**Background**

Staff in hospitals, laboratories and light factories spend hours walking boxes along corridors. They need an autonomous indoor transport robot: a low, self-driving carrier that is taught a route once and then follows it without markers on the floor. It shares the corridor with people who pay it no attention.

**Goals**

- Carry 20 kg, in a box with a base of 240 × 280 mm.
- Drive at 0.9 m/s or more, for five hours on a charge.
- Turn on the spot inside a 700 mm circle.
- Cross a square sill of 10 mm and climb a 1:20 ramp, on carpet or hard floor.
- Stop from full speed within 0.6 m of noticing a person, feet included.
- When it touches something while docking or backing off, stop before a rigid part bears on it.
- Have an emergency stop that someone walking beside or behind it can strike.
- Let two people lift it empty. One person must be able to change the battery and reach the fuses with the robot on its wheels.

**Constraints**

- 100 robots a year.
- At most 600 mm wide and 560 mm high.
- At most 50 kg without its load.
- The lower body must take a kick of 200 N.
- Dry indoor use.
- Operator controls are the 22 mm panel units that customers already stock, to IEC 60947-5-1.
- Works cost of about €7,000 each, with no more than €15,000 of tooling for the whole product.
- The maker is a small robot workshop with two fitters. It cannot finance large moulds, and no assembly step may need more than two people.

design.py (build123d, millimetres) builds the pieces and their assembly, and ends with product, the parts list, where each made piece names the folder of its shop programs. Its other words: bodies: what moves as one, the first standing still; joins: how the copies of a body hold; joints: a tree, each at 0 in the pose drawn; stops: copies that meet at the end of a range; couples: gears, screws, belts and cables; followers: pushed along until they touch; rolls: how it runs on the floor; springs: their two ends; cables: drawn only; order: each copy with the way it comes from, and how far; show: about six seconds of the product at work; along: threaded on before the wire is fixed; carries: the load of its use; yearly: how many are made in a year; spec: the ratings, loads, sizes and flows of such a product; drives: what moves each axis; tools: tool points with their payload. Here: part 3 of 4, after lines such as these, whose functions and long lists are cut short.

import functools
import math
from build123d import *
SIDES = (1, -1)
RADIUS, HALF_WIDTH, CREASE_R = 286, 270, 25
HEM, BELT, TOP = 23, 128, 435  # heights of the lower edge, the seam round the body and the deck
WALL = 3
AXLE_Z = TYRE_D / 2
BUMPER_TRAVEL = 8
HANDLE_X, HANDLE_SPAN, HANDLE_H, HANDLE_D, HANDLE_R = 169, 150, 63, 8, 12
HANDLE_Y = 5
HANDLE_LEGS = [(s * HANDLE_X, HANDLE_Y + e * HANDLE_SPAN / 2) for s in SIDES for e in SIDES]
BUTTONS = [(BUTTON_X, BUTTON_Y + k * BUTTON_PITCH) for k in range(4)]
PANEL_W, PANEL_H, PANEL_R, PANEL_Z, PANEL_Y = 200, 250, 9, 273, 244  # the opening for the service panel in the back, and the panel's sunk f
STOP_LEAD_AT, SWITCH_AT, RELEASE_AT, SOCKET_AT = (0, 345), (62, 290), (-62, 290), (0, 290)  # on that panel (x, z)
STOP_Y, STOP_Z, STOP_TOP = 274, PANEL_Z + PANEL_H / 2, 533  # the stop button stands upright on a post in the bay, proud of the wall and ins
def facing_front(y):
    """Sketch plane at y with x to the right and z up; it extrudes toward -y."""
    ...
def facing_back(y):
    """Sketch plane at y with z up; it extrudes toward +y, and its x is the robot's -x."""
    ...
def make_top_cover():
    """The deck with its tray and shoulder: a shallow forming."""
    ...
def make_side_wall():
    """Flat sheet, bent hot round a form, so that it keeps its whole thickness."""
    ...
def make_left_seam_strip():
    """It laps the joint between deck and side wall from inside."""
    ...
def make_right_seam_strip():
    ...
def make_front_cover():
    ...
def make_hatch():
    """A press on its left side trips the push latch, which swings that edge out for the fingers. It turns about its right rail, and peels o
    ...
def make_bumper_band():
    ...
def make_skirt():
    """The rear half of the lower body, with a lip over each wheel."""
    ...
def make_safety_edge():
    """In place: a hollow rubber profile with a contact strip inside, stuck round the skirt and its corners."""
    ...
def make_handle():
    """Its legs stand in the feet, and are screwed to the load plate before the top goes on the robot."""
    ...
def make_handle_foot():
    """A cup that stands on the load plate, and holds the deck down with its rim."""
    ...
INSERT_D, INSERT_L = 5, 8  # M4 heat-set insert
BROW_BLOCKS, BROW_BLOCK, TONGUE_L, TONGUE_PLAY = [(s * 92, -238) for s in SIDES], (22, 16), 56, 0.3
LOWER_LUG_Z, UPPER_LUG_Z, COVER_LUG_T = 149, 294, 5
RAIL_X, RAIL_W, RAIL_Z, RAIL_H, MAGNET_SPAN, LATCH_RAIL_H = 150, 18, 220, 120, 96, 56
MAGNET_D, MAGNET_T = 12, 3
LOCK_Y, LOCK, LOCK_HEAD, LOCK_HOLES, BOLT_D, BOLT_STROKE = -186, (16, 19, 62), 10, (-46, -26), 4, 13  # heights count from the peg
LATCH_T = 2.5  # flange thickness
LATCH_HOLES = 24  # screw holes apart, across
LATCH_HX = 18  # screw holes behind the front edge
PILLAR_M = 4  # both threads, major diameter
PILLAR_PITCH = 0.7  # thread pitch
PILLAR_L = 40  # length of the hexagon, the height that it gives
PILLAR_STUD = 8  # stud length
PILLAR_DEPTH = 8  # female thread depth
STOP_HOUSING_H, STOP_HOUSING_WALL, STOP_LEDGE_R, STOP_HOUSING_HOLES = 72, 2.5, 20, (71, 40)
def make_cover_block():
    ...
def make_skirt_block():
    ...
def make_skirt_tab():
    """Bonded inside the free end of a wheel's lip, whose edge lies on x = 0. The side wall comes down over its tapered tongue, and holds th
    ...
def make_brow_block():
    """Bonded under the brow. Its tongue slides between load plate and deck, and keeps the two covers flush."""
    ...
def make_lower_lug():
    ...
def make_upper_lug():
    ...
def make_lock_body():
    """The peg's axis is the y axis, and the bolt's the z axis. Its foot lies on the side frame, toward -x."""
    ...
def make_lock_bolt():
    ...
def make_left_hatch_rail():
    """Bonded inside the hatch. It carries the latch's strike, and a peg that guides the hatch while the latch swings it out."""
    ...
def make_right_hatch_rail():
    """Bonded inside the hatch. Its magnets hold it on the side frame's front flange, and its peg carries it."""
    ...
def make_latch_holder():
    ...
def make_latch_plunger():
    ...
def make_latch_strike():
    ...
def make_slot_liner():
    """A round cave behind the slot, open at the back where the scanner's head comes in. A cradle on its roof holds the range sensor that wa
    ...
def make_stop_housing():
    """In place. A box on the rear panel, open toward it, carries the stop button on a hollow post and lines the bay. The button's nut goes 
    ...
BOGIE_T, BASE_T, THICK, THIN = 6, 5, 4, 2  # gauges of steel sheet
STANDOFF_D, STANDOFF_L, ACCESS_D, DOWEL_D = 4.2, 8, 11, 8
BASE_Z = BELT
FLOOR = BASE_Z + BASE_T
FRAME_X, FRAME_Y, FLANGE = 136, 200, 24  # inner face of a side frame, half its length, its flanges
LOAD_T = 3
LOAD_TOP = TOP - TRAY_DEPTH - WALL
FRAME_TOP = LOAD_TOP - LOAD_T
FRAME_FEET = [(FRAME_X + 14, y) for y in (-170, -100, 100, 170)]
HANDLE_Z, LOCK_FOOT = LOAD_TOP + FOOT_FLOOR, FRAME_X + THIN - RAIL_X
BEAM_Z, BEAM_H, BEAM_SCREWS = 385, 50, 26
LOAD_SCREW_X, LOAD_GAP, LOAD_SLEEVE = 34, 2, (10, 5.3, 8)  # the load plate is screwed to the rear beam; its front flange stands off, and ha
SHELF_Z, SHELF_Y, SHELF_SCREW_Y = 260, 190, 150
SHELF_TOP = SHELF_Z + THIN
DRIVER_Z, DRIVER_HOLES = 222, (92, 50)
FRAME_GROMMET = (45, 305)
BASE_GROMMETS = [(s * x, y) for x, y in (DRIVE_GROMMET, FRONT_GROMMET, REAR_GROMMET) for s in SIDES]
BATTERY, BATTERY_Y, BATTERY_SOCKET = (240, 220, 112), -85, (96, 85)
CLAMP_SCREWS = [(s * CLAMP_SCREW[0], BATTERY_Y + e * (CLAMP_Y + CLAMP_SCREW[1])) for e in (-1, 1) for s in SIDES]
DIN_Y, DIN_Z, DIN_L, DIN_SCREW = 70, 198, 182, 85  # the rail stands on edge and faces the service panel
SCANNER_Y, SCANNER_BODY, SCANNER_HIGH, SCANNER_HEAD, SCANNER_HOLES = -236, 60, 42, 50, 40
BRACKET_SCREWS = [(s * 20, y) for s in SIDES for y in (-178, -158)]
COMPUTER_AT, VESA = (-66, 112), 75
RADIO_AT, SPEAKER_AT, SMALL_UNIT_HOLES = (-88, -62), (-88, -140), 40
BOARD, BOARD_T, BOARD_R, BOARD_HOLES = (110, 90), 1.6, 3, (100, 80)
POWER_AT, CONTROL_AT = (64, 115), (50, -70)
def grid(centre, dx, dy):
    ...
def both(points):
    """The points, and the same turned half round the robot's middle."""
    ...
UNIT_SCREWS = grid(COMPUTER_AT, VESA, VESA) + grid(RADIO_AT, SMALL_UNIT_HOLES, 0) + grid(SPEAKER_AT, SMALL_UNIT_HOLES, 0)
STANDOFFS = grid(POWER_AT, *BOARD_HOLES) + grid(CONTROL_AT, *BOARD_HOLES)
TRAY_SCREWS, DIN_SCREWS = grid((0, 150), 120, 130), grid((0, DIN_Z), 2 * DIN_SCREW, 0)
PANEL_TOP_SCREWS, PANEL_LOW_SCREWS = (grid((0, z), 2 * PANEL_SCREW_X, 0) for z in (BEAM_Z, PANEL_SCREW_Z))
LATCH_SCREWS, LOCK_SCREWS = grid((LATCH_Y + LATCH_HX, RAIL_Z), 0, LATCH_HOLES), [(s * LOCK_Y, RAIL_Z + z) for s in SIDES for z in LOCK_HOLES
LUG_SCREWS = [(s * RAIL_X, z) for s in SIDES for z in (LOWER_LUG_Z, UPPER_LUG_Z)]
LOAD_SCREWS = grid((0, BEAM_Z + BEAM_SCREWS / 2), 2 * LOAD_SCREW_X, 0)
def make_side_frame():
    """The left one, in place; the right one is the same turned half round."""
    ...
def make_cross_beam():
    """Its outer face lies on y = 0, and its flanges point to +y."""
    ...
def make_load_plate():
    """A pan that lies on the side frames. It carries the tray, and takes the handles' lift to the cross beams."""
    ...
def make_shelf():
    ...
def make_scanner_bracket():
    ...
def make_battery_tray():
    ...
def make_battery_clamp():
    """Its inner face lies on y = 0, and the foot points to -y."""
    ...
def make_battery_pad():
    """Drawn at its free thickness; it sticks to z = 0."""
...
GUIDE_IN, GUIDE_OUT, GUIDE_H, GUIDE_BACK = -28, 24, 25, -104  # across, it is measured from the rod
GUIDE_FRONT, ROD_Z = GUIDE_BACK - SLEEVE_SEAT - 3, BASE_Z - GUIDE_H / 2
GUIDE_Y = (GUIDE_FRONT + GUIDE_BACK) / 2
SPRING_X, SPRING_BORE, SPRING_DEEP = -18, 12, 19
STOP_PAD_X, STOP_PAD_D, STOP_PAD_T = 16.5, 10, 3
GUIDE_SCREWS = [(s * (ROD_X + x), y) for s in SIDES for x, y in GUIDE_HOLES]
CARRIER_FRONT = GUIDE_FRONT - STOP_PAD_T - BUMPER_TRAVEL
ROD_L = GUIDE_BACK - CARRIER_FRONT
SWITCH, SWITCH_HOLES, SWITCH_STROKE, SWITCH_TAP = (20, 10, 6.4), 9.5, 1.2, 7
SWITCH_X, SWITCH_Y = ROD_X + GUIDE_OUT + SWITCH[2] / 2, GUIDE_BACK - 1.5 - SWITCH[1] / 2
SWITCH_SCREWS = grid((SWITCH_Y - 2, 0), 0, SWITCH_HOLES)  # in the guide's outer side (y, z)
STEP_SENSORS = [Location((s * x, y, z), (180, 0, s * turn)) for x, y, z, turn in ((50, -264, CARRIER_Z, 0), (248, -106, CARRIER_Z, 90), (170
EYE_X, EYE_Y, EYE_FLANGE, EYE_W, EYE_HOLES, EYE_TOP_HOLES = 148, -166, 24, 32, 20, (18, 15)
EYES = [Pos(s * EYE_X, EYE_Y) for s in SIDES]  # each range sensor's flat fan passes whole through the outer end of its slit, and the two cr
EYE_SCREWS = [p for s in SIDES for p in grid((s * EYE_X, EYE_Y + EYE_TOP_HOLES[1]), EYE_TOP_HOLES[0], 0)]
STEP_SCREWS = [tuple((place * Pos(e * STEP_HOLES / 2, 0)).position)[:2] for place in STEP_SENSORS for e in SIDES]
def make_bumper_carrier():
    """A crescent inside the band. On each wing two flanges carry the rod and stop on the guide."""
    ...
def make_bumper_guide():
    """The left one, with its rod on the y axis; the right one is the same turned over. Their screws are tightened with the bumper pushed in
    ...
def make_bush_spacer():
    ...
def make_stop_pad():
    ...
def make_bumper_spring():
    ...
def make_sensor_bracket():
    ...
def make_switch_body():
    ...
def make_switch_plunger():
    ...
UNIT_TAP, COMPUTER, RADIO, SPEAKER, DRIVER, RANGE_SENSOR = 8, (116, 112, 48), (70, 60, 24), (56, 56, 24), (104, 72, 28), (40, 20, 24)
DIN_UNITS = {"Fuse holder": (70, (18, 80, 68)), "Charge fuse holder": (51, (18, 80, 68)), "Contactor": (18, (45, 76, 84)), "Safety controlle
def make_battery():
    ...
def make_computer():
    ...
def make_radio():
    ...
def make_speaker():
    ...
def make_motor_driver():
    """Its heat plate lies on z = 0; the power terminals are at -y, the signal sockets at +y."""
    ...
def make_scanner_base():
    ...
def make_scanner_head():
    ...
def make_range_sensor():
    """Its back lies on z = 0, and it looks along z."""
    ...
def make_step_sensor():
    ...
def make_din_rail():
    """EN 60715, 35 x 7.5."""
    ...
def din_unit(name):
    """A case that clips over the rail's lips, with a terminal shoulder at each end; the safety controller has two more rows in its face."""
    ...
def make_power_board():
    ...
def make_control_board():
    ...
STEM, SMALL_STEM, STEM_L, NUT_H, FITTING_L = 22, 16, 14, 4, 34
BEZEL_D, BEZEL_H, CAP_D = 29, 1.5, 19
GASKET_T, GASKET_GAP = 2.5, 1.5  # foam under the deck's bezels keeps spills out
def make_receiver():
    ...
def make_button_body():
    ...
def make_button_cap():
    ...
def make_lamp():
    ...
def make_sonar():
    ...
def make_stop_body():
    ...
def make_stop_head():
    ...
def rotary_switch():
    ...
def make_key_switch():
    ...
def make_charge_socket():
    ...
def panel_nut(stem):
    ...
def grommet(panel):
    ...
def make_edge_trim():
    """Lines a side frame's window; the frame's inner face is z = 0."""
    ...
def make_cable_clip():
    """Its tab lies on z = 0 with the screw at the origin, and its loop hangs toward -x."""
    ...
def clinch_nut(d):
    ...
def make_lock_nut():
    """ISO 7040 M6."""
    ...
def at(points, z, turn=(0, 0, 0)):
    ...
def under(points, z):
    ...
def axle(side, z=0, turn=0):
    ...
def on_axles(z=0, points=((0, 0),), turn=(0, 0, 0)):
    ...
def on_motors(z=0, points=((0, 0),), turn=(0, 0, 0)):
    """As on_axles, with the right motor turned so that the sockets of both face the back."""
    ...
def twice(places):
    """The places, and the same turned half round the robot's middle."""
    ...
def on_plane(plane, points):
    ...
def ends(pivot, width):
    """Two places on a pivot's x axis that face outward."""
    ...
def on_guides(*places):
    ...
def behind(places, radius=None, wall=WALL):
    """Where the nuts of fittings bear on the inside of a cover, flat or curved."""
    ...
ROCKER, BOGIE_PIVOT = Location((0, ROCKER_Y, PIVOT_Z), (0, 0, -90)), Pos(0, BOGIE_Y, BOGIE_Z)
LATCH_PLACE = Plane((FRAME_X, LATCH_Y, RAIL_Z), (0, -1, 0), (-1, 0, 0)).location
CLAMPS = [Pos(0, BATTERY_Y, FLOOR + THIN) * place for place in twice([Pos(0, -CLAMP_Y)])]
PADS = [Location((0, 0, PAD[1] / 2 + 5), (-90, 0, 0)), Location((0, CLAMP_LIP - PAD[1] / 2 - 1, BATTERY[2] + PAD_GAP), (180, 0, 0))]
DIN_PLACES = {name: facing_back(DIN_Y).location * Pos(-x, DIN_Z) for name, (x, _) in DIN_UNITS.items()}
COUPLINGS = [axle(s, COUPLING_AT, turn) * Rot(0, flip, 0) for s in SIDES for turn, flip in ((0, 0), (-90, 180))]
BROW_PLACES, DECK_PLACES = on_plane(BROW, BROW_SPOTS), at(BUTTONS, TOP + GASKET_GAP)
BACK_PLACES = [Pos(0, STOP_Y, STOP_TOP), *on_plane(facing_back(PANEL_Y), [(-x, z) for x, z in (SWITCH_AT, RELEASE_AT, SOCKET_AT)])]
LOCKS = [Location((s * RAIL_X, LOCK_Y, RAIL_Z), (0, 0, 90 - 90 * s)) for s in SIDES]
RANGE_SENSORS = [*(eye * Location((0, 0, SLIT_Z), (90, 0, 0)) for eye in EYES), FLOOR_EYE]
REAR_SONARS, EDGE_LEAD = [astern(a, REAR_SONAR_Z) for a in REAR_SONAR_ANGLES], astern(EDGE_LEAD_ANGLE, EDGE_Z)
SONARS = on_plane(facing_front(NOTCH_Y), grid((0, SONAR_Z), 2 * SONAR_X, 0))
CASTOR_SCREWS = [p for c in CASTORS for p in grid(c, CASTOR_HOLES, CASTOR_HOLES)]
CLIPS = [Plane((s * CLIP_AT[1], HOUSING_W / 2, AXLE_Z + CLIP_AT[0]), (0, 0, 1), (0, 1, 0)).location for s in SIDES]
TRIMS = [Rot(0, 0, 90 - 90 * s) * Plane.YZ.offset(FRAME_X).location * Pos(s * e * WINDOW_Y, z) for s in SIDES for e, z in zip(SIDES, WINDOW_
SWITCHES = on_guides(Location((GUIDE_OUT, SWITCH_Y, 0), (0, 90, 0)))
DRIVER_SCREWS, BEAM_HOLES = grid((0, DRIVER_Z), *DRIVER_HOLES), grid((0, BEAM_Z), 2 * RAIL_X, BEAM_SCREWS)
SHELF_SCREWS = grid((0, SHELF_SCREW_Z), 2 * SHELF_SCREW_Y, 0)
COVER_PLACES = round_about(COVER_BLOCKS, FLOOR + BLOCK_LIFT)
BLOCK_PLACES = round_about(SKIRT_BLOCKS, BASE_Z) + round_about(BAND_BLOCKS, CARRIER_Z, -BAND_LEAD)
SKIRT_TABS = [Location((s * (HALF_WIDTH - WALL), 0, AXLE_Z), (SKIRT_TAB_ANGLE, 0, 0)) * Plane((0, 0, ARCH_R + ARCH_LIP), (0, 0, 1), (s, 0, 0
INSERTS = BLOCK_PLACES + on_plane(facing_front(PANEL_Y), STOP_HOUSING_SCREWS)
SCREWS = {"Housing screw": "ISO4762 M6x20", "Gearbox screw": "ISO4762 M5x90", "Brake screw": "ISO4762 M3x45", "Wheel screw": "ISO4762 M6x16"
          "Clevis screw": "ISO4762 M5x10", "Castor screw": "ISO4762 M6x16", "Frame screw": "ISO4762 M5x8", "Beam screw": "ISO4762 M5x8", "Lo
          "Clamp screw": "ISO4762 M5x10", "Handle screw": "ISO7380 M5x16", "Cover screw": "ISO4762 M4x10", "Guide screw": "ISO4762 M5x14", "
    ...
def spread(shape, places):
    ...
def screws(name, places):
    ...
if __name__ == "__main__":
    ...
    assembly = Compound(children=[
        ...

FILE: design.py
        Location() * make_top_cover(),  # Top cover-1
        Location() * make_side_wall(),  # Side wall-1
        Location() * make_left_seam_strip(),  # Left seam strip-1
        Location() * make_right_seam_strip(),  # Right seam strip-1
        Location() * make_front_cover(),  # Front cover-1
        Location() * make_hatch(),  # Hatch-1
        Location() * make_bumper_band(),  # Bumper band-1
        Location() * make_skirt(),  # Skirt-1
        Location() * make_safety_edge(),  # Safety edge-1
        Location() * make_slot_liner(),  # Slot liner-1
        Location() * make_left_hatch_rail(),  # Left hatch rail-1
        Location() * make_right_hatch_rail(),  # Right hatch rail-1
        *spread(ring(MAGNET_D, 0, 0, MAGNET_T), on_plane(facing_front(-FRAME_Y), grid((-RAIL_X, RAIL_Z), 0, MAGNET_SPAN))),  # Magnet
        LATCH_PLACE * make_latch_holder(),  # Latch holder-1
        LATCH_PLACE * make_latch_plunger(),  # Latch plunger-1
        LATCH_PLACE * make_latch_strike(),  # Latch strike-1
        *screws("Latch screw", [LATCH_PLACE * place for place in at(grid((-LATCH_HX, 0), 0, LATCH_HOLES), LATCH_T)]),  # Latch screw
        *spread(clinch_nut(3), on_plane(Plane.YZ.offset(FRAME_X + THIN), LATCH_SCREWS)),  # Latch nut
        *spread(make_lock_body(), LOCKS),  # Lock body
        *spread(make_lock_bolt(), LOCKS),  # Lock bolt
        *screws("Lock screw", [lock * Location((FRAME_X - RAIL_X, 0, z), (0, -90, 0)) for lock in LOCKS for z in LOCK_HOLES]),  # Lock screw
        Location() * make_rear_panel(),  # Rear panel-1
        Location() * make_stop_housing(),  # Stop housing-1
        *spread(make_pillar_standoff(), on_plane(facing_back(FRAME_Y + THIN), PANEL_TOP_SCREWS)),  # Panel pillar
        *screws("Panel screw", on_plane(facing_back(PANEL_Y), PANEL_TOP_SCREWS + PANEL_LOW_SCREWS)),  # Panel screw
        *spread(clinch_nut(4), on_plane(facing_front(FRAME_Y), PANEL_TOP_SCREWS) + on_plane(facing_front(PANEL_Y - 2 * THIN), PANEL_LOW_SCREWS)),  # Panel screw nut
        *spread(make_cover_block(), COVER_PLACES),  # Cover block
        *spread(make_skirt_block(), BLOCK_PLACES),  # Skirt block
        *spread(make_skirt_tab(), SKIRT_TABS),  # Skirt tab
        *spread(make_brow_block(), at(BROW_BLOCKS, LOAD_TOP)),  # Brow block
        *spread(make_lower_lug(), [Location((0, 0, LOWER_LUG_Z), (0, turn, 0)) for turn in (0, 180)]),  # Lower lug
        *spread(make_upper_lug(), [Location((0, 0, UPPER_LUG_Z), (0, turn, 0)) for turn in (0, 180)]),  # Upper lug
        *spread(clinch_nut(4), on_plane(facing_back(THIN - FRAME_Y), [(-x, z) for x, z in LUG_SCREWS])),  # Lug nut
        *spread(ring(INSERT_D, 4, -INSERT_L, 0), INSERTS),  # Insert
        *screws("Cover screw", [place * Pos(0, 0, t) for place, t in zip(INSERTS, [BASE_T] * 4 + [THIN] * 8)] + on_plane(facing_front(-FRAME_Y - COVER_LUG_T), LUG_SCREWS)),  # Cover screw
        *spread(make_handle(), at(grid((0, HANDLE_Y), 2 * HANDLE_X, 0), HANDLE_Z)),  # Handle
        *spread(make_handle_foot(), at(HANDLE_LEGS, TOP)),  # Handle foot
        *screws("Handle screw", under(HANDLE_LEGS, FRAME_TOP)),  # Handle screw
        BROW_PLACES[0] * make_receiver(),  # Receiver-1
        BROW_PLACES[1] * make_lamp(),  # Red lamp-1
        BROW_PLACES[2] * make_lamp(),  # Green lamp-1
        *spread(make_button_body(), DECK_PLACES[:1] + DECK_PLACES[2:]),  # Button body
        *spread(make_button_cap(), DECK_PLACES[:1] + DECK_PLACES[2:]),  # Button cap
        DECK_PLACES[1] * make_button_body(),  # Start button body-1
        DECK_PLACES[1] * make_button_cap(),  # Start button cap-1
        *spread(ring(BEZEL_D - 1, STEM, -GASKET_T, 0), DECK_PLACES),  # Button gasket
        BACK_PLACES[0] * make_stop_body(),  # Stop button body-1
        BACK_PLACES[0] * make_stop_head(),  # Stop button head-1
        BACK_PLACES[1] * rotary_switch(),  # Main switch-1
        BACK_PLACES[2] * make_key_switch(),  # Brake release switch-1
        BACK_PLACES[3] * make_charge_socket(),  # Charge socket-1
        *spread(panel_nut(STEM), behind(at(BUTTONS, TOP)) + behind(BACK_PLACES[:1], wall=STOP_HOUSING_WALL) + behind(BACK_PLACES[1:], wall=THIN) + behind(BROW_PLACES[:1])),  # Panel nut
        *spread(panel_nut(SMALL_STEM), behind(BROW_PLACES[1:] + SONARS) + behind(REAR_SONARS, RADIUS - WALL)),  # Small panel nut

        *spread(make_side_frame(), twice([Location()])),  # Side frame
        *screws("Frame screw", at(both(FRAME_FEET), FLOOR + THIN)),  # Frame screw
        *spread(make_cross_beam(), twice([Pos(0, -FRAME_Y - THIN, BEAM_Z)])),  # Cross beam
        *spread(clinch_nut(5), twice(on_plane(Plane((0, THIN - FRAME_Y, 0), (-1, 0, 0), (0, 1, 0)), BEAM_HOLES))),  # Beam nut
        *screws("Beam screw", twice(on_plane(facing_front(-FRAME_Y - THIN), BEAM_HOLES))),  # Beam screw
        Location((0, 0, LOAD_TOP)) * make_load_plate(),  # Load plate-1
        *spread(clinch_nut(5), twice(on_plane(facing_back(-FRAME_Y), LOAD_SCREWS))),  # Load nut
        *screws("Load screw", on_plane(facing_back(FRAME_Y + THIN + LOAD_T), LOAD_SCREWS)),  # Load screw
        *spread(ring(*LOAD_SLEEVE[:2], 0, LOAD_SLEEVE[2]), on_plane(facing_front(-FRAME_Y - THIN), LOAD_SCREWS)),  # Load sleeve
        *screws("Sleeve screw", on_plane(facing_front(-FRAME_Y - THIN - LOAD_SLEEVE[2]), LOAD_SCREWS)),  # Sleeve screw
        *spread(grommet(BASE_T), at(BASE_GROMMETS, BASE_Z)),  # Base grommet
        *spread(grommet(THIN), twice(on_plane(Plane.YZ.offset(FRAME_X), grid((0, FRAME_GROMMET[1]), 2 * FRAME_GROMMET[0], 0))) + on_plane(facing_back(PANEL_Y - THIN), [STOP_LEAD_AT])),  # Grommet
        *spread(make_edge_trim(), TRIMS),  # Edge trim
        Location((0, 0, FLOOR)) * make_battery_tray(),  # Battery tray-1
        Location((0, BATTERY_Y, FLOOR + THIN)) * make_battery(),  # Battery-1
        *spread(make_battery_clamp(), CLAMPS),  # Battery clamp
        *spread(make_battery_pad(), [clamp * pad for clamp in CLAMPS for pad in PADS]),  # Battery pad
        *screws("Clamp screw", at(CLAMP_SCREWS, FLOOR + 2 * THIN)),  # Clamp screw
        Location() * make_switchgear_tray(),  # Switchgear tray-1
        *screws("Tray screw", at(TRAY_SCREWS, FLOOR + THIN)),  # Tray screw
        facing_back(DIN_Y).location * Pos(0, DIN_Z) * make_din_rail(),  # Rail-1
        *screws("Rail screw", on_plane(facing_back(DIN_Y + 1), DIN_SCREWS)),  # Rail screw
        *spread(clinch_nut(4), on_plane(facing_front(DIN_Y - THIN), DIN_SCREWS)),  # Rail nut
        DIN_PLACES["Fuse holder"] * din_unit("Fuse holder"),  # Fuse holder-1
        DIN_PLACES["Charge fuse holder"] * din_unit("Charge fuse holder"),  # Charge fuse holder-1
        DIN_PLACES["Contactor"] * din_unit("Contactor"),  # Contactor-1
        DIN_PLACES["Safety controller"] * din_unit("Safety controller"),  # Safety controller-1
        *spread(make_motor_driver(), twice(on_plane(Plane.YZ.offset(FRAME_X + THIN), [(0, DRIVER_Z)]))),  # Motor driver
        *spread(clinch_nut(4), twice(on_plane(Plane((FRAME_X, 0, 0), (0, -1, 0), (-1, 0, 0)), DRIVER_SCREWS))),  # Driver nut
        *screws("Driver screw", twice(on_plane(Plane.YZ.offset(FRAME_X + THIN + 3), DRIVER_SCREWS))),  # Driver screw

        Location((0, 0, SHELF_Z)) * make_shelf(),  # Shelf-1
        *spread(clinch_nut(4), twice(on_plane(Plane((FRAME_X - THIN, 0, 0), (0, -1, 0), (-1, 0, 0)), SHELF_SCREWS))),  # Shelf nut
        *screws("Shelf screw", twice(on_plane(Plane.YZ.offset(FRAME_X + THIN), SHELF_SCREWS))),  # Shelf screw
        Location((*COMPUTER_AT, SHELF_TOP)) * make_computer(),  # Computer-1
        Location((*RADIO_AT, SHELF_TOP)) * make_radio(),  # Radio-1
        Location((*SPEAKER_AT, SHELF_TOP)) * make_speaker(),  # Speaker-1
        *screws("Unit screw", under(UNIT_SCREWS, SHELF_Z) + under(grid((0, SCANNER_Y), SCANNER_HOLES, SCANNER_HOLES), SHELF_TOP)),  # Unit screw
        *spread(ring(STANDOFF_D, 3, 0, STANDOFF_L), at(STANDOFFS, SHELF_Z)),  # Standoff
        Location((*POWER_AT, SHELF_Z + STANDOFF_L)) * make_power_board(),  # Power board-1
        Location((*CONTROL_AT, SHELF_Z + STANDOFF_L)) * make_control_board(),  # Control board-1
        *screws("Board screw", at(STANDOFFS, SHELF_Z + STANDOFF_L + BOARD_T)),  # Board screw
        Location((0, 0, SHELF_TOP)) * make_scanner_bracket(),  # Scanner bracket-1

        *spread(clinch_nut(4), under(BRACKET_SCREWS, SHELF_Z) + under(EYE_SCREWS, CARRIER_Z - THIN)),  # Bracket nut
        *screws("Bracket screw", at(BRACKET_SCREWS, SHELF_TOP + THIN) + at(EYE_SCREWS, CARRIER_Z + THIN)),  # Bracket screw
        Location((0, SCANNER_Y, SHELF_TOP + THIN)) * make_scanner_base(),  # Scanner base-1
        Location((0, SCANNER_Y, SHELF_TOP + THIN)) * make_scanner_head(),  # Scanner head-1

        *spread(make_drive_housing(), on_axles()),  # Drive housing
        *spread(ring(DOWEL_D, 0, 0, DOWEL_DEEP + BASE_T, 0.6), at(both(HOUSING_DOWELS), BOGIE_UNDER - DOWEL_DEEP)),  # Dowel
        *screws("Housing screw", at(both(HOUSING_SCREWS), BOGIE_TOP)),  # Housing screw
        *spread(make_cable_clip(), CLIPS),  # Cable clip
        *screws("Clip screw", [clip * Pos(0, 0, 2) for clip in CLIPS]),  # Clip screw
        *spread(make_wheel_shaft(), on_axles()),  # Wheel shaft
        *spread(make_bearing_inner(), [axle(s, z) for s in SIDES for z in BEARINGS]),  # Bearing inner ring
        *spread(make_bearing_outer(), [axle(s, z) for s in SIDES for z in BEARINGS]),  # Bearing outer ring
        *spread(make_inner_spacer(), on_axles(BEARINGS[1] + BEARING_W)),  # Inner spacer
        *spread(make_outer_spacer(), on_axles(BEARINGS[1] + BEARING_W)),  # Outer spacer
        *spread(make_circlip(), on_axles(BEARINGS[1])),  # Circlip
        *spread(make_bearing_cap(), on_axles(HOUSING_OUT)),  # Bearing cap
        *screws("Gearbox screw", on_axles(HOUSING_OUT + THICK, GEARBOX_SCREWS)),  # Gearbox screw
        *spread(make_coupling_hub(), COUPLINGS),  # Coupling hub
        *spread(revolved((0, -SET_SCREW_L), (1.9, -SET_SCREW_L), (2.5, 0.6 - SET_SCREW_L), (2.5, 0), (1.3, 0), (1.3, -2.5), (0, -2.5)),
                [hub * Location((0, COUPLING_BORE / 2 - SMALL_KEY_DEEP + SMALL_KEY_W + SET_SCREW_L, (COUPLING_GAP + COUPLING_HUB) / 2), (-90, 0, 0)) for hub in COUPLINGS]),  # Set screw
        *spread(make_coupling_spider(), on_axles(COUPLING_AT)),  # Coupling spider
        *spread(make_gearbox_case(), on_axles()),  # Gearbox case
        *spread(make_gearbox_output(), on_axles()),  # Gearbox output
        *spread(make_motor_stator(), on_motors()),  # Motor stator
        *spread(make_motor_rotor(), on_axles()),  # Motor rotor
        *spread(make_brake_body(), on_motors()),  # Brake body
        *spread(make_brake_disc(), on_axles()),  # Brake disc
        *spread(make_encoder_case(), on_motors()),  # Encoder case
        *spread(make_encoder_wheel(), on_axles()),  # Encoder wheel
        *screws("Brake screw", on_motors(MOTOR_BACK - BRAKE_L - ENCODER_L, BRAKE_SCREWS, (180, 0, 0))),  # Brake screw
        *spread(make_key(), on_axles()),  # Key
        *spread(make_coupling_key(), on_axles()),  # Coupling key
        *spread(make_wheel_hub(), on_axles()),  # Wheel hub
        *spread(make_tyre(), on_axles()),  # Tyre
        *spread(ring(22, 6.5, 0, WASHER_T), on_axles(HUB_OUT)),  # Wheel washer
        *screws("Wheel screw", on_axles(HUB_OUT + WASHER_T)),  # Wheel screw
        *spread(make_wheel_disc(), on_axles()),  # Wheel disc

        Location() * make_bogie(),  # Bogie-1
        *spread(flanged_bush(AXLE_D, BOGIE_BUSH_D, BOGIE_BUSH_FLANGE, BOGIE_BUSH_L), ends(BOGIE_PIVOT, BOGIE_W)),  # Bogie bush
        *spread(shim(AXLE_D), ends(BOGIE_PIVOT, AXLE_L - 2 * SHIM_T)),  # Axle shim
        BOGIE_PIVOT * Location((-AXLE_L / 2, 0, 0), (0, 90, 0)) * ground_shaft(AXLE_D, AXLE_L, 5, AXLE_TAP),  # Bogie axle-1
        *spread(make_bogie_hanger(), [BOGIE_PIVOT * place for place in twice([Pos(AXLE_L / 2, 0)])]),  # Bogie hanger
        *screws("Axle screw", ends(BOGIE_PIVOT, AXLE_L + 2 * BOGIE_T)),  # Axle screw
        *screws("Hanger screw", under(HANGER_SCREWS, BASE_Z - BOGIE_T)),  # Hanger screw
        *spread(rubber_buffer(BOGIE_BUFFER_H), at(BOGIE_BUFFERS, BASE_Z)),  # Bogie buffer
        *spread(make_bogie_spring(), at(BOGIE_SPRINGS, BOGIE_TOP)),  # Bogie spring
        *spread(make_spring_seat(), at(BOGIE_SPRINGS, BOGIE_TOP) + under(BOGIE_SPRINGS, BASE_Z)),  # Spring seat
        Location((0, FRONT_CASTOR_Y, CASTOR_H)) * make_castor_stool(),  # Castor stool-1
        *screws("Stool screw", under(STOOL_SCREWS, BASE_Z - THICK)),  # Stool screw
        ROCKER * make_clevis(),  # Clevis-1
        *screws("Clevis screw", under(CLEVIS_SCREWS, BASE_Z - THICK)),  # Clevis screw
        ROCKER * make_castor_beam(),  # Castor beam-1
        *spread(flanged_bush(PIN_D, BUSH_D, 15, 4.5), ends(ROCKER, CHANNEL_W)),  # Pivot bush
        *spread(shim(PIN_D), ends(ROCKER, CLEVIS_W - 2 * (THICK + SHIM_T)) + ends(ROCKER, CLEVIS_W)[1:]),  # Pivot shim
        ROCKER * Location((CLEVIS_W / 2, 0, 0), (0, 90, 0)) * make_pivot_pin(),  # Pivot pin-1
        ROCKER * Location((-CLEVIS_W / 2 - SHIM_T - END_PLAY - 0.02, 0, 0), (0, -90, 0)) * make_e_clip(),  # E-clip-1
        *spread(rubber_buffer(BUFFER_H), at(BUFFERS + DROOP_BUFFERS, BASE_Z)),  # Buffer
        *spread(make_castor_plate(), at(CASTORS, CASTOR_H)),  # Castor plate
        *spread(make_castor_fork(), at(CASTORS, CASTOR_H)),  # Castor fork
        *spread(make_castor_wheel(), at(CASTORS, CASTOR_H)),  # Castor wheel
        *screws("Castor screw", under(CASTOR_SCREWS, CASTOR_H - CASTOR_T)),  # Castor screw
        *spread(make_lock_nut(), at(CASTOR_SCREWS, CASTOR_H + THICK)),  # Castor nut

        Location((0, 0, CARRIER_Z)) * make_bumper_carrier(),  # Bumper carrier-1
        *spread(make_bumper_guide(), on_guides(Location())),  # Bumper guide
        *screws("Guide screw", at(GUIDE_SCREWS, FLOOR)),  # Guide screw
        *spread(ground_shaft(ROD_D, ROD_L, 5, ROD_TAP), on_guides(facing_front(GUIDE_BACK).location)),  # Bumper rod
        *spread(ring(SLEEVE_D, ROD_D, 0, SLEEVE_L), on_guides(*(facing_back(GUIDE_FRONT + y).location for y in (0, SLEEVE_L + SLEEVE_GAP)))),  # Linear bearing
        *spread(make_bush_spacer(), on_guides(facing_back(GUIDE_FRONT + SLEEVE_L).location)),  # Bush spacer
        *spread(make_bumper_spring(), on_guides(facing_back(CARRIER_FRONT).location * Pos(-SPRING_X, 0))),  # Bumper spring
        *spread(make_stop_pad(), on_guides(facing_back(GUIDE_FRONT).location * Pos(-STOP_PAD_X, 0))),  # Stop pad
        *screws("Rod screw", on_guides(facing_front(CARRIER_FRONT - THIN).location) + on_guides(facing_back(GUIDE_BACK + THIN).location)),  # Rod screw
        *spread(make_switch_body(), SWITCHES),  # Bumper switch
        *spread(make_switch_plunger(), SWITCHES),  # Switch plunger
        *screws("Switch screw", on_guides(*on_plane(Plane.YZ.offset(GUIDE_OUT + SWITCH[2]), SWITCH_SCREWS))),  # Switch screw
        *spread(make_sensor_bracket(), EYES),  # Sensor bracket
        *spread(make_range_sensor(), RANGE_SENSORS),  # Range sensor
        *screws("Sensor screw", [eye * place for eye in RANGE_SENSORS for place in under(grid((0, 0), EYE_HOLES, 0), -THIN)]),  # Sensor screw
        *spread(make_step_sensor(), STEP_SENSORS),  # Step sensor
        *spread(clinch_nut(3), at(STEP_SCREWS[:8], CARRIER_Z + THIN)),  # Step nut
        *screws("Step screw", under(STEP_SCREWS[:8], CARRIER_Z - 3) + under(STEP_SCREWS[8:], BASE_Z - 3)),  # Step screw
        *spread(make_sonar(), SONARS + REAR_SONARS),  # Sonar
    ])


def n(piece, *numbers):
    return [f"{piece}-{k}" for k in numbers]


def run(piece, last, first=1):
    return n(piece, *range(first, last + 1))


def share(piece, k, each):
    """The copies that belong to the k-th of several like units."""
    return run(piece, k * each, (k - 1) * each + 1)


def put(names, way=None, travel=30, **words):
    step = {"put": [names] if isinstance(names, str) else names, **words}
    return step if way is None else {**step, "from": [round(v, 4) for v in way], "travel": travel}


def group(name, *steps):
    return {"group": name, "steps": list(steps)}


def outward(place, sign=1):
    return tuple(Plane(place).z_dir * sign)


def bought(unit, material, finish, grams, *threads, **words):
    return {"bought": unit, "material": material, "finish": finish, "grams": grams, **({"threads": list(threads)} if threads else {}), **words}


def tapped(d, points, z0, z1):
    return [{"male": False, "d": d, "pitch": {3: 0.5, 4: 0.7, 5: 0.8}[d], "from": [x, y, z0], "to": [x, y, z1]} for x, y in points]


def stem_thread(d, male=True):
    return {"male": male, "d": d, "pitch": 1, "from": [0, 0, -0.5 * male], "to": [0, 0, -STEM_L if male else -NUT_H]}


ABOVE, BELOW, FRONT, BACK, LEFT, RIGHT = (0, 0, 1), (0, 0, -1), (0, -1, 0), (0, 1, 0), (1, 0, 0), (-1, 0, 0)
WHITE, GREY, ZINC, BLACK = "#e9e5da plastic", "dark grey paint", "zinc steel", "black plastic"
STEEL, BOGIE_STEEL, SHEET_ALU, BAR_ALU = "mild steel S235", "structural steel S355", "aluminium 5052-H32", "aluminium 6061-T6"
MADE = [("ABS", "#e9e5da paint", "Top cover", "Side wall"), ("ABS", WHITE, "Left seam strip", "Right seam strip", "Front cover", "Hatch", "Bumper band", "Skirt"),
        ("PA12", "#b8400f paint", "Slot liner"), ("PA12", "#e9e5da paint", "Wheel disc", "Stop housing"), (SHEET_ALU, "#e9e5da paint", "Rear panel"),
        ("ABS", "white plastic", "Cover block", "Skirt block", "Skirt tab", "Brow block", "Lower lug", "Upper lug"), ("PA12", "white plastic", "Left hatch rail", "Right hatch rail", "Spring seat"),
        (STEEL, GREY, "Base plate", "Side frame", "Cross beam", "Battery tray", "Battery clamp"),
        (STEEL, ZINC, "Bearing cap", "Clevis", "Castor beam", "Castor stool", "Bumper carrier", "Sensor bracket"), (BOGIE_STEEL, ZINC, "Bogie", "Bogie hanger"),
        (SHEET_ALU, "aluminium", "Load plate", "Shelf", "Scanner bracket", "Switchgear tray"),
        (BAR_ALU, "aluminium", "Drive housing", "Wheel hub", "Inner spacer", "Outer spacer", "Bumper guide", "Bush spacer"), (BAR_ALU, "black anodised aluminium", "Handle foot"),
        ("steel C45", "blackened steel", "Wheel shaft"), ("stainless steel 303", "stainless steel", "Pivot pin"), ("stainless steel 304", "polished stainless steel", "Handle"),
        ("spring steel", "blackened steel", "Bumper spring", "Bogie spring"),
        ("rubber NR", "#3a3a3a rubber", "Tyre"), ("FR4", "green", "Power board", "Control board")]
GEARMOTOR = "brushless gear motor 24 V 100 W, Hall sensors, with planetary gearbox 20:1, 5.4 N m at 150 rpm"
BRAKE, ENCODER = "spring-applied brake 0.5 N m, 24 V 7 W, bore 6, 46 x 25", "optical encoder 1000 lines, 5 V, bore 6"
CASTOR, MICROSWITCH = "swivel castor, top plate 60 x 60, 75 x 22 polyurethane, 60 kg", "subminiature microswitch 20 mm, 5 A, travel 1.6, trips at 0.8"
SCANNER, STOP = "laser scanner 12 V 4 W, 10 m, with two switched outputs for its protective field", "one-piece emergency stop switch, M22, two breaking contacts, 24 V 3 A"
BUTTON, START = "flat push button 22 mm, changeover contact, 24 V 1 A", "flat push button 22 mm, lit green, 24 V 1 A"
PUSH_LATCH = "screw-on magnetic push latch 54 x 34, 14 mm travel"
GUARD_LOCK = "guard-locking safety switch; a spring shoots its bolt and a solenoid 24 V 5 W draws it; with contacts for peg and bolt"
PIECES = {
    **{name: {"folder": name.lower().replace(" ", "_"), "material": material, "finish": finish} for material, finish, *names in MADE for name in names},
    **{name: {"bought": size} for name, size in SCREWS.items()},
    **{name: {"bought": "CLINCH M5"} for name in ("Beam nut", "Load nut")},
    **{name: {"bought": "CLINCH M4"} for name in ("Driver nut", "Shelf nut", "Bracket nut", "Rail nut", "Panel screw nut", "Lug nut")},
    "Step nut": {"bought": "CLINCH M3"}, "Latch nut": {"bought": "CLINCH M3"}, "Castor nut": {"bought": "ISO7040 M6"}, "Stop pad": {"bought": "FOOT 10x3"},
    "Insert": {"bought": "INSERT M4x8"}, "Standoff": {"bought": "STANDOFF M3x8"}, "Magnet": {"bought": "MAGNET 12x3"}, "Dowel": {"bought": "ISO2338 8x16"},
    "Set screw": {"bought": "ISO4026 M5x6"}, "E-clip": {"bought": "DIN6799 6"}, "Bearing inner ring": {"bought": "BEARING 6202"}, "Bearing outer ring": {"bought": "BEARING 6202"},
    "Circlip": bought("external circlip DIN 471 15 x 1", "spring steel", "blackened steel", 0.7, flexible=True),
    "Key": bought("parallel key DIN 6885 A 5 x 5 x 16", "steel C45", "steel", 3),
    "Coupling key": bought("parallel key DIN 6885 AB 4 x 4 x 10", "steel C45", "steel", 1.2),
    "Wheel washer": bought("hardened washer 22 x 6.5 x 4", "steel C45", "blackened steel", 11),
    "Linear bearing": bought("linear ball bush 10 x 19 x 29, standard, 372 N", "steel", "steel", 30),
    "Axle shim": bought("shim ring 10 x 16 x 1, steel, DIN 988", "steel", "steel", 0.96), "Pivot shim": bought("shim ring 8 x 14 x 1, steel, DIN 988", "steel", "steel", 0.81),
    "Load sleeve": bought("spacer sleeve 10 x 5.3 x 8, steel", STEEL, ZINC, 3.5),
    "Bumper rod": bought(f"hardened and ground shaft 10 x {ROD_L:g}, both ends tapped M5", "steel", "steel", 46, *tapped(5, [(0, 0)], 0, ROD_TAP), *tapped(5, [(0, 0)], ROD_L, ROD_L - ROD_TAP)),
    "Cable clip": bought("P-clip 13, for M4", "PA6", BLACK, 1.2), "Edge trim": bought("rubber edge trim for 2 mm sheet, 345 long", "rubber", "black rubber", 8),
    "Coupling hub": bought("jaw coupling hub 30, bore 12 with keyway 4", BAR_ALU, "aluminium", 21,
                           {"male": False, "d": 5, "pitch": 0.8, "from": [0, COUPLING_D / 2, (COUPLING_GAP + COUPLING_HUB) / 2], "to": [0, COUPLING_BORE / 2 + SMALL_KEY_OVER, (COUPLING_GAP + COUPLING_HUB) / 2]}),
    "Coupling spider": bought("jaw coupling spider 30, 98 Shore A, 12.5 N m", "TPU", "red plastic", 5),
    "Gearbox case": bought(GEARMOTOR, "steel", "blackened steel", 520, *tapped(5, GEARBOX_SCREWS, HOUSING_IN, HOUSING_IN - 11)),
    "Gearbox output": bought(GEARMOTOR, "steel", "steel", 330),
    "Motor stator": bought(GEARMOTOR, "steel", "black paint", 480, *tapped(3, BRAKE_SCREWS, MOTOR_BACK, MOTOR_BACK + 10)),
    "Motor rotor": bought(GEARMOTOR, "steel", "steel", 190),
    "Brake body": bought(BRAKE, STEEL, ZINC, 177), "Brake disc": bought(BRAKE, "aluminium", "black", 13),
    "Encoder case": bought(ENCODER, "PBT-GF30", BLACK, 22), "Encoder wheel": bought(ENCODER, "aluminium", "aluminium", 4),
    "Castor plate": bought(CASTOR, STEEL, ZINC, 105), "Castor fork": bought(CASTOR, STEEL, ZINC, 160), "Castor wheel": bought(CASTOR, "rubber", "grey", 80),
    "Pivot bush": bought("flanged bush 8 x 10 x 5.5, polymer", "acetal (POM)", "#d8c98a plastic", 0.4),
    "Bogie bush": bought("flanged bush 10 x 12 x 7, polymer", "acetal (POM)", "#d8c98a plastic", 0.6),
    "Bogie axle": bought(f"hardened and ground shaft 10 x {AXLE_L:g}, both ends tapped M5", "steel", "steel", 121, *tapped(5, [(0, 0)], 0, AXLE_TAP), *tapped(5, [(0, 0)], AXLE_L, AXLE_L - AXLE_TAP)),
    **{name: bought(f"rubber buffer 20 x {high}, its M6 stud cut to 6", "rubber", "black rubber", grams, {"male": True, "d": 6, "pitch": 1, "from": [0, 0, 0], "to": [0, 0, BASE_T + 1]})
       for name, high, grams in (("Buffer", BUFFER_H, 14), ("Bogie buffer", BOGIE_BUFFER_H, 12))},
    "Latch holder": bought(PUSH_LATCH, "ABS", "grey plastic", 7.9), "Latch plunger": bought(PUSH_LATCH, "acetal (POM)", "white plastic", 2.1),
    "Latch strike": bought(PUSH_LATCH, STEEL, ZINC, 1.3),
    "Lock body": bought(GUARD_LOCK, "PA6-GF30", "red plastic", 75, *({"male": False, "d": 3, "pitch": 0.5, "from": [LOCK_FOOT, 0, z], "to": [LOCK_FOOT + UNIT_TAP, 0, z]} for z in LOCK_HOLES)),
    "Lock bolt": bought(GUARD_LOCK, "stainless steel 303", "stainless steel", 3),
    "Safety edge": bought("self-adhesive safety edge 16 x 16, 745 long, for corners of radius 25, 24 V, with 8k2 end resistor; it trips at 2 and gives 5 more", "rubber EPDM", "black rubber", 119),
    "Panel pillar": bought("male-female hexagon standoff M4 x 40 + 8, 7 across flats, brass", "brass", "brass", 14.43, *tapped(PILLAR_M, [(0, 0)], PILLAR_L, PILLAR_L - PILLAR_DEPTH),
                           {"male": True, "d": PILLAR_M, "pitch": PILLAR_PITCH, "from": [0, 0, -1.5 * PILLAR_PITCH], "to": [0, 0, -PILLAR_STUD]}),
    "Battery pad": bought("self-adhesive EPDM foam strip 16 x 6, 140 long", "foam", "black rubber", 2),
    "Grommet": bought("rubber grommet 25 x 19 x 2", "rubber", "black rubber", 2), "Base grommet": bought("rubber grommet 25 x 19 x 5", "rubber", "black rubber", 2.5),
    "Bumper switch": bought(MICROSWITCH, "PBT-GF30", BLACK, 1.8), "Switch plunger": bought(MICROSWITCH, "PBT-GF30", "red plastic", 0.1),
    "Battery": bought("LiFePO4 battery pack 25.6 V 30 Ah with protection board and thermistor; it reports charge, current and temperature by CAN", "ABS", "#24304a plastic", 7000),
    "Computer": bought("embedded computer 12 V 15 W, passively cooled", "aluminium", "black anodised aluminium", 850, *tapped(4, grid((0, 0), VESA, VESA), 0, UNIT_TAP)),
    "Radio": bought("wireless LAN adapter 5 V 2 W", "ABS", "grey plastic", 90, *tapped(4, grid((0, 0), SMALL_UNIT_HOLES, 0), 0, UNIT_TAP)),
    "Speaker": bought("boxed USB speaker 5 V 2 W", "ABS", BLACK, 70, *tapped(4, grid((0, 0), SMALL_UNIT_HOLES, 0), 0, UNIT_TAP)),
    "Motor driver": bought("brushless motor driver 12 to 36 V, 10 A, 20 A peak, CAN, with a separate logic supply, safe-torque-off input, encoder output and voltage clamp", "aluminium", "#30507a paint", 230),
    "Scanner base": bought(SCANNER, "aluminium", "black paint", 150, *tapped(4, grid((0, 0), SCANNER_HOLES, SCANNER_HOLES), 0, UNIT_TAP)),
    "Scanner head": bought(SCANNER, "PC", "#64200c plastic", 70),
    "Range sensor": bought("time-of-flight line sensor 24 V 1 W, a flat fan of 70 x 3 degrees, 2 m, with two switched outputs for its taught field", "PC", BLACK, 25, *tapped(3, grid((0, 0), EYE_HOLES, 0), 0, UNIT_TAP)),
    "Step sensor": bought("infrared distance sensor 5 V 0.1 W, 4 to 30 cm", "ABS", BLACK, 4),
    "Rail": bought("mounting rail EN 60715 35 x 7.5, 182 long", STEEL, ZINC, 62),
    "Fuse holder": bought("clip-on fuse holder with return link, fuse 25 A", "PA6", "white plastic", 70),
    "Charge fuse holder": bought("clip-on fuse holder with return link, fuse 10 A", "PA6", "white plastic", 70),
    "Contactor": bought("clip-on DC contactor, two poles 30 A and a mirror contact, coil 18 to 32 V 3 W", "PA6", "grey plastic", 340),
    "Safety controller": bought("clip-on configurable safety controller with speed and direction monitor, delayed outputs and 1 A outputs for brakes and locks, CAN, 17 to 30 V 4 W", "PA6", "yellow plastic", 380),
    "Receiver": bought("all-round infrared receiver 5 V 0.1 W, M22 stem", "PC", BLACK, 35, stem_thread(STEM)),
    "Red lamp": bought("flat signal lamp 16 mm, red LED, 12 V 0.2 W", "PC", "#b5402a plastic", 7, stem_thread(SMALL_STEM)),
    "Green lamp": bought("flat signal lamp 16 mm, green LED, 12 V 0.2 W", "PC", "#3d4030 plastic", 7, stem_thread(SMALL_STEM)),
    "Sonar": bought("ultrasonic sensor M16, 5 V 0.1 W, beam 60 degrees", "PBT-GF30", "#3a3028 plastic", 15, stem_thread(SMALL_STEM)),
    "Button body": bought(BUTTON, "PA6", BLACK, 16, stem_thread(STEM)), "Button cap": bought(BUTTON, "PA6", BLACK, 2),
    "Button gasket": bought("EPDM foam gasket 28 x 22 x 2.5", "foam", "black rubber", 0.1),
    "Start button body": bought(START, "stainless steel 304", "stainless steel", 30, stem_thread(STEM)), "Start button cap": bought(START, "PC", "#23402e plastic", 2),
    "Stop button body": bought(STOP, "PA6", "yellow plastic", 28, stem_thread(STEM)), "Stop button head": bought(STOP, "PA6", "red plastic", 14),
    "Main switch": bought("two-pole rotary main switch 22 mm, 32 V 30 A", "PA6", BLACK, 35, stem_thread(STEM)),
    "Brake release switch": bought("one-piece key switch M22, one making and one breaking contact, 24 V 1 A; the key comes out only when it is off", "zinc", "chrome", 45, stem_thread(STEM)),
    "Charge socket": bought("keyed charge socket M22, 10 A, two poles and two pilot contacts", "zinc", "chrome", 30, stem_thread(STEM)),
    "Panel nut": bought("panel nut M22 x 1", "PA6", "grey plastic", 1, stem_thread(STEM, False)),
    "Small panel nut": bought("panel nut M16 x 1", "PA6", "grey plastic", 0.7, stem_thread(SMALL_STEM, False)),
}

BODIES = {"chassis": ["Base plate-1"],
          "castor beam": ["Castor beam-1", *run("Pivot bush", 2), *run("Castor plate", 2), *run("Castor screw", 8), *run("Castor nut", 8)],
          "bogie": ["Bogie-1", *run("Bogie bush", 2), *run("Spring seat", 2), *run("Dowel", 4), *run("Housing screw", 8), *run("Gearbox screw", 8),
                    *run("Brake screw", 6), *run("Bearing outer ring", 4), *(copy for piece in ("Drive housing", "Cable clip", "Clip screw", "Outer spacer", "Bearing cap", "Gearbox case", "Motor stator",
                                                                                               "Brake body", "Encoder case") for copy in run(piece, 2))],
          "bumper": ["Bumper carrier-1", "Bumper band-1", *run("Skirt block", 8, 5), *run("Insert", 8, 5), *run("Cover screw", 8, 5), *run("Bumper rod", 2), *run("Rod screw", 4),
                     *run("Sensor bracket", 2), *run("Bracket nut", 8, 5), *run("Bracket screw", 8, 5), *run("Range sensor", 2), *run("Sensor screw", 4), *run("Step sensor", 4),
                     *run("Step screw", 8), *run("Step nut", 8), *run("Sonar", 2), *run("Small panel nut", 4, 3)],
          "stop button": ["Stop button head-1"]}
# The floor, not a drive, moves the castor beam and the bogie: their ranges are for sills and hollows.
JOINTS = [{"name": "castor beam", "type": "hinge", "on": "chassis", "moves": "castor beam", "at": [0, ROCKER_Y, PIVOT_Z], "axis": BACK, "range": [-ROCK, ROCK]},
          {"name": "bogie", "type": "hinge", "on": "chassis", "moves": "bogie", "at": [BOGIE_W / 2 - THICK / 2, BOGIE_Y, BOGIE_Z], "axis": LEFT, "range": [-WHEELS_DOWN, WHEELS_UP]},
          {"name": "bumper", "type": "slide", "on": "chassis", "moves": "bumper", "at": [ROD_X, GUIDE_Y, ROD_Z], "axis": BACK, "range": [0, BUMPER_TRAVEL]},
          {"name": "stop button", "type": "slide", "on": "chassis", "moves": "stop button", "at": tuple(BACK_PLACES[0].position), "axis": BELOW, "range": [0, 5],
           "holds_by": ["Stop button body-1", "Stop button head-1"]}]
JOINS = [*([piece, cover, "glue"] for cover, pieces in (("Side wall-1", [*run("Cover block", 4), "Left seam strip-1", "Right seam strip-1"]), ("Top cover-1", ["Left seam strip-1", "Right seam strip-1"]),
                                                         ("Front cover-1", [*run("Lower lug", 2), *run("Upper lug", 2), *run("Brow block", 2), "Slot liner-1"]),
                                                         ("Skirt-1", [*run("Skirt block", 4), *run("Skirt tab", 2), "Safety edge-1"]), ("Bumper band-1", run("Skirt block", 8, 5)),
                                                         ("Hatch-1", ["Left hatch rail-1", "Right hatch rail-1"]), ("Bogie-1", run("Spring seat", 2)), ("Base plate-1", run("Spring seat", 4, 3))) for piece in pieces),
         *([a, b, "press"] for a, b in zip(run("Insert", 12), run("Skirt block", 8) + ["Stop housing-1"] * 4)),  # the inserts are melted in
         *([piece, f"Bumper guide-{k}", "glue"] for k in (1, 2) for piece in share("Linear bearing", k, 2) + n("Stop pad", k)),
         *([pad, f"Battery clamp-{k}", "glue"] for k in (1, 2) for pad in share("Battery pad", k, 2)),
         *(join for magnet in run("Magnet", 2) for join in ([magnet, "Right hatch rail-1", "glue"], [magnet, "Side frame-2", "magnet"])),
         ["Latch strike-1", "Left hatch rail-1", "glue"],  # the strike waits on the plunger's magnet, and sticks to the rail when the hatch is first shut
         *([nut, sheet, "press"] for sheet, nuts in (("Side frame-1", n("Beam nut", 3, 4, 5, 6) + run("Lug nut", 2) + run("Driver nut", 4) + run("Latch nut", 2)), ("Side frame-2", n("Beam nut", 1, 2, 7, 8) + run("Lug nut", 4, 3) + run("Driver nut", 8, 5)),
                                                      ("Shelf-1", run("Shelf nut", 4) + run("Bracket nut", 4) + run("Standoff", 8)), ("Sensor bracket-1", n("Bracket nut", 5, 6)), ("Sensor bracket-2", n("Bracket nut", 7, 8)),
                                                      ("Castor beam-1", run("Pivot bush", 2)), ("Bogie-1", run("Bogie bush", 2)), ("Bumper carrier-1", run("Step nut", 8)), ("Cross beam-1", run("Load nut", 2)),
                                                      ("Cross beam-2", run("Panel screw nut", 2) + run("Load nut", 4, 3)), ("Switchgear tray-1", run("Panel screw nut", 4, 3) + run("Rail nut", 2))) for nut in nuts),
         *([f"{name}-1", "Rail-1", "snap"] for name in DIN_UNITS)]
DRIVES, COUPLES, FOLLOWERS, DRIVE_STEPS, FRAME_STEPS, GUIDE_STEPS = [], [], [], [], [], []
for k, (hand, side) in enumerate(zip(("left", "right"), SIDES), 1):
    out, inward = (side, 0, 0), (-side, 0, 0)
    one = lambda piece: f"{piece}-{k}"
    (outer_ring, inner_ring), (hubs, set_screws) = (share(f"Bearing {r} ring", k, 2) for r in ("outer", "inner")), (share(p, k, 2) for p in ("Coupling hub", "Set screw"))
    BODIES[f"{hand} wheel"] = [*map(one, ("Wheel shaft", "Wheel hub", "Tyre", "Wheel disc", "Key", "Coupling key", "Wheel washer", "Wheel screw", "Inner spacer", "Circlip", "Coupling spider", "Gearbox output")), *inner_ring, *hubs, *set_screws]
    BODIES[f"{hand} rotor"] = [*map(one, ("Motor rotor", "Brake disc", "Encoder wheel"))]
    BODIES[f"{hand} plunger"], BODIES[f"{hand} bolt"] = [one("Switch plunger")], [one("Lock bolt")]
    JOINTS += [{"name": f"{hand} wheel", "type": "hinge", "on": "bogie", "moves": f"{hand} wheel", "at": [side * BEARINGS[0], 0, AXLE_Z], "axis": LEFT},
               {"name": f"{hand} rotor", "type": "hinge", "on": "bogie", "moves": f"{hand} rotor", "at": [side * MOTOR_FRONT, 0, AXLE_Z], "axis": LEFT},
               {"name": f"{hand} plunger", "type": "slide", "on": "chassis", "moves": f"{hand} plunger", "at": [side * SWITCH_X, GUIDE_BACK, ROD_Z], "axis": BACK, "range": [0, SWITCH_STROKE]},
               {"name": f"{hand} bolt", "type": "slide", "on": "chassis", "moves": f"{hand} bolt", "at": [side * RAIL_X, LOCK_Y, RAIL_Z], "axis": BELOW, "range": [0, BOLT_STROKE],
                "holds_by": [one("Lock body"), one("Lock bolt")]}]
    DRIVES.append({"joint": f"{hand} wheel", "by": [one("Motor stator"), one("Motor rotor")], "rated": 5.4, "peak": 10.8, "speed": 900, "brake": True})  # 0.32 N m x 20 x 0.85
    COUPLES.append({"follows": f"{hand} rotor", "drive": f"{hand} wheel", "ratio": RATIO, "between": [one("Motor rotor"), one("Gearbox output")], "unit": True})
    FOLLOWERS.append({"joint": f"{hand} plunger", "between": [one("Switch plunger"), "Bumper carrier-1"], "toward": 1})
    JOINS += [[one("Tyre"), one("Wheel hub"), "overmould"], [one("Wheel disc"), one("Wheel hub"), "snap"], [one("Key"), one("Wheel shaft"), "press"],
              *([r, one("Wheel shaft"), "press"] for r in inner_ring), *([d, one("Drive housing"), "press"] for d in share("Dowel", k, 2))]
    DRIVE_STEPS += [
        group(f"{hand} shaft", put(one("Wheel shaft")), put([outer_ring[0], inner_ring[0]], inward, 55), put(one("Inner spacer"), inward, 45), put(one("Outer spacer"), inward, 45),
              put([outer_ring[1], inner_ring[1]], inward, 35), put(one("Circlip"), in_place="opened"), put(one("Coupling key"), ABOVE, 10), put(hubs[0], inward, 20), put(set_screws[0], ABOVE, 15), put(one("Key"), ABOVE, 10)),
        group(f"{hand} motor", put([*map(one, ("Gearbox case", "Gearbox output", "Motor stator", "Motor rotor"))]), put([one("Brake body"), one("Brake disc")], inward, 45),
              put([one("Encoder case"), one("Encoder wheel")], inward, 20), put(share("Brake screw", k, 3), inward, 50), put(hubs[1], out, 20), put(set_screws[1], (0, side, 0), 15), put(one("Coupling spider"), out, 20)),
        group(f"{hand} wheel", put(one("Wheel hub")), put(one("Tyre"), in_place="poured")),  # the tyre is press-moulded and cured on its hub
        group(f"{hand} drive", put(one("Drive housing")), put(share("Dowel", k, 2), ABOVE, 20), put(f"@{hand} shaft", out, 70), put(f"@{hand} motor", inward, 40),
              put(one("Bearing cap"), out, 35), put(share("Gearbox screw", k, 4), out, 95), put(f"@{hand} wheel", out, 35), put(one("Wheel washer"), out, 15), put(one("Wheel screw"), out, 22),
              put(one("Cable clip"), BACK, 20), put(one("Clip screw"), BACK, 15))]
    front_nuts, back_nuts = (n("Beam nut", 3, 4), n("Beam nut", 5, 6)) if side > 0 else (n("Beam nut", 1, 2), n("Beam nut", 7, 8))
    latch = [put(run("Latch nut", 2), out, 8), put(["Latch holder-1", "Latch plunger-1", "Latch strike-1"], inward, 20), put(run("Latch screw", 2), inward, 15)] if side > 0 else []
    FRAME_STEPS += [
        group(f"{hand} frame", put(one("Side frame")), put(front_nuts + share("Lug nut", k, 2), BACK, 8), put(back_nuts, FRONT, 8), put(share("Driver nut", k, 4), inward, 8),
              put(share("Grommet", k, 2) + share("Edge trim", k, 2), out, 12), put(one("Motor driver"), out), put(share("Driver screw", k, 4), out, 35),
              *latch, put([one("Lock body"), one("Lock bolt")], out), put(share("Lock screw", k, 2), inward, 15)),
        put(f"@{hand} frame", ABOVE, 40), put(share("Frame screw", k, 4), ABOVE, 15)]
    sleeves = share("Linear bearing", k, 2)
    GUIDE_STEPS.append(group(f"{hand} guide", put(one("Bumper guide")), put([one("Bumper switch"), one("Switch plunger")], out), put(share("Switch screw", k, 2), out, 15),
                             put(sleeves[1], FRONT, 75), put(one("Bush spacer"), FRONT, 45), put([sleeves[0], one("Bumper spring"), one("Stop pad")], FRONT, 35), put(one("Bumper rod"), FRONT, 80)))
for k, (name, carrier, (x, y)) in enumerate(zip(("left", "right", "front"), ("castor beam", "castor beam", "chassis"), CASTORS), 1):
    BODIES[f"{name} fork"], BODIES[f"{name} castor"] = n("Castor fork", k), n("Castor wheel", k)
    JOINTS += [{"name": f"{name} swivel", "type": "hinge", "on": carrier, "moves": f"{name} fork", "at": [x, y, CASTOR_H - 7], "axis": ABOVE},
               {"name": f"{name} castor", "type": "hinge", "on": f"{name} fork", "moves": f"{name} castor", "at": [x, y + TRAIL, CASTOR_D / 2], "axis": LEFT}]


def castor_steps(k):
    return [put([f"Castor {part}-{k}" for part in ("plate", "fork", "wheel")], BELOW), put(share("Castor screw", k, 4), BELOW, 20), put(share("Castor nut", k, 4), ABOVE, 15)]


def from_inside(place):
    return tuple(Vector(-place.position.X, -place.position.Y).normalized())


def block_steps(first, last):
    """Each block is bonded to its cover from inside, and takes its insert."""
    return [step for k in range(first, last + 1) for step in (put(f"Skirt block-{k}", from_inside(BLOCK_PLACES[k - 1])), put(f"Insert-{k}", ABOVE, 12))]


def fitting_steps(names, nut, place):
    return [put(names, outward(place), FITTING_L + 10), put(nut, outward(place, -1), FITTING_L + 2)]


def eye_steps(k):
    return group(f"eye {k}", put(f"Sensor bracket-{k}"), put(share("Bracket nut", k + 2, 2), BELOW, 8), put(f"Range sensor-{k}", FRONT), put(share("Sensor screw", k, 2), BACK, 15))


def clamp_steps(k, inward):
    face, lip = share("Battery pad", k, 2)
    return group(f"clamp {k}", put(f"Battery clamp-{k}"), put(face, inward, 10), put(lip, BELOW, 10))


ORDER = [
    put("Base plate-1"), put(run("Base grommet", 6), ABOVE, 15), put([*run("Buffer", 4), *run("Bogie buffer", 2), *run("Spring seat", 4, 3), "Clevis-1", *run("Step sensor", 6, 5)], BELOW),
    put(run("Clevis screw", 4) + run("Step screw", 12, 9), BELOW, 15),
    *DRIVE_STEPS,
    group("bogie", put("Bogie-1"), put("Bogie bush-1", LEFT, 10), put("Bogie bush-2", RIGHT, 10), put("Bogie axle-1", LEFT, AXLE_L + 10), put("Axle shim-1", LEFT, 10), put("Axle shim-2", RIGHT, 10),
          put("Bogie hanger-1", LEFT, 45), put("Bogie hanger-2", RIGHT, 45), put("Axle screw-1", LEFT, 20), put("Axle screw-2", RIGHT, 20),
          put("@left drive", BELOW), put("@right drive", BELOW), put(run("Housing screw", 8), ABOVE, 25), put(run("Spring seat", 2), ABOVE, 10), put(run("Bogie spring", 2), ABOVE, 10)),

    put("@bogie", BELOW, 40), put(run("Hanger screw", 4), BELOW, 15),
    group("stool", put("Castor stool-1"), *castor_steps(3)), put("@stool", BELOW, 40), put(run("Stool screw", 4), BELOW, 15),
    group("beam", put("Castor beam-1"), put("Pivot bush-1", FRONT, 10), put("Pivot bush-2", BACK, 10), *castor_steps(1), *castor_steps(2)),
    put("@beam", BELOW, 40), put(run("Pivot shim", 2), BELOW), put("Pivot pin-1", FRONT, 100), put("Pivot shim-3", BACK, 10), put("E-clip-1", BELOW, 15),
    clamp_steps(1, BACK), clamp_steps(2, FRONT), put("Battery tray-1", ABOVE), put("@clamp 2", ABOVE), put(n("Clamp screw", 3, 4), ABOVE, 15),
    group("switchgear", put("Switchgear tray-1"), put(run("Rail nut", 2) + run("Panel screw nut", 4, 3), FRONT, 8), put("Rail-1", BACK), put(run("Rail screw", 2), BACK, 15)),
    put("@switchgear", ABOVE), put(run("Tray screw", 4), ABOVE, 15), put([f"{name}-1" for name in DIN_UNITS], BACK),
    *FRAME_STEPS,
    group("shelf", put("Shelf-1"), put(n("Shelf nut", 1, 2), RIGHT, 8), put(n("Shelf nut", 3, 4), LEFT, 8), put(run("Bracket nut", 4) + run("Standoff", 8), BELOW, 12),
          put(["Computer-1", "Radio-1", "Speaker-1", "Power board-1", "Control board-1", "Scanner bracket-1"], ABOVE), put(["Scanner base-1", "Scanner head-1"], ABOVE),
          put(run("Board screw", 8) + run("Bracket screw", 4), ABOVE, 15), put(run("Unit screw", 12), BELOW, 15)),
    put("@shelf", FRONT, 400), put(n("Shelf screw", 1, 2), LEFT, 15), put(n("Shelf screw", 3, 4), RIGHT, 15),
    group("front beam", put("Cross beam-1"), put(run("Load nut", 2), BACK, 8)), put("@front beam", FRONT), put(run("Beam screw", 4), FRONT, 15),
    group("rear beam", put("Cross beam-2"), put(run("Panel screw nut", 2) + run("Load nut", 4, 3), FRONT, 8), put(run("Panel pillar", 2), BACK, 15)), put("@rear beam", BACK), put(run("Beam screw", 8, 5), BACK, 15),
    put("Battery-1", FRONT, 310), put("@clamp 1", FRONT, 70), put(n("Clamp screw", 1, 2), ABOVE, 15),
    *GUIDE_STEPS, eye_steps(1), eye_steps(2),
    group("carrier", put("Bumper carrier-1"), put(run("Step nut", 8), ABOVE, 8), put(run("Step sensor", 4), BELOW), put(run("Step screw", 8), BELOW, 15), put("@eye 1", BELOW), put("@eye 2", BELOW), put(run("Bracket screw", 8, 5), ABOVE, 15),
          put("@left guide", ABOVE), put("@right guide", ABOVE), put(n("Rod screw", 1, 2), FRONT, 15), put(n("Rod screw", 3, 4), BACK, 15)),
    group("bumper", put("Bumper band-1"), *block_steps(5, 8), *(step for k in (1, 2) for step in fitting_steps(f"Sonar-{k}", f"Small panel nut-{k + 2}", SONARS[k - 1])),
          put("@carrier", path=[[0, 0, 8], [0, 40, 0], [0, 0, 100]]), put(run("Cover screw", 8, 5), ABOVE, 40)),
    put("@bumper", FRONT, 240), put(run("Guide screw", 6), ABOVE, 20),
    group("skirt", put("Skirt-1"), *block_steps(1, 4), put("Skirt tab-1", RIGHT, 15), put("Skirt tab-2", LEFT, 15), put("Safety edge-1", BACK),
          *(step for k, place in enumerate(REAR_SONARS, 3) for step in fitting_steps(f"Sonar-{k}", f"Small panel nut-{k + 2}", place))),
    put("@skirt", BACK, 360), put(run("Cover screw", 4), ABOVE, 15),
    group("top", put("Side wall-1"), put("Left seam strip-1", RIGHT), put("Right seam strip-1", LEFT), put("Top cover-1", ABOVE), *(put(f"Cover block-{k}", from_inside(place)) for k, place in enumerate(COVER_PLACES, 1)),
          put("Load plate-1", BELOW, 300), put(run("Handle foot", 4), ABOVE), put(run("Handle", 2), ABOVE), put(run("Handle screw", 4), BELOW, 20), put(run("Button gasket", 4), ABOVE, 10),
          *(step for k, names in enumerate((["Button body-1", "Button cap-1"], ["Start button body-1", "Start button cap-1"], ["Button body-2", "Button cap-2"], ["Button body-3", "Button cap-3"]), 1)
            for step in fitting_steps(names, f"Panel nut-{k}", Location()))),
    put("@top", ABOVE, 320), put(run("Load screw", 2), BACK, 15), put(run("Load sleeve", 2), FRONT, 15), put(run("Sleeve screw", 2), FRONT, 20),
    group("stop", put("Stop housing-1"), put(run("Insert", 12, 9), FRONT, 12), put(["Stop button body-1", "Stop button head-1"], ABOVE, 80), put("Panel nut-5", path=[[0, 0, STOP_Z - STOP_TOP - FITTING_L], [0, -60, 0]])),
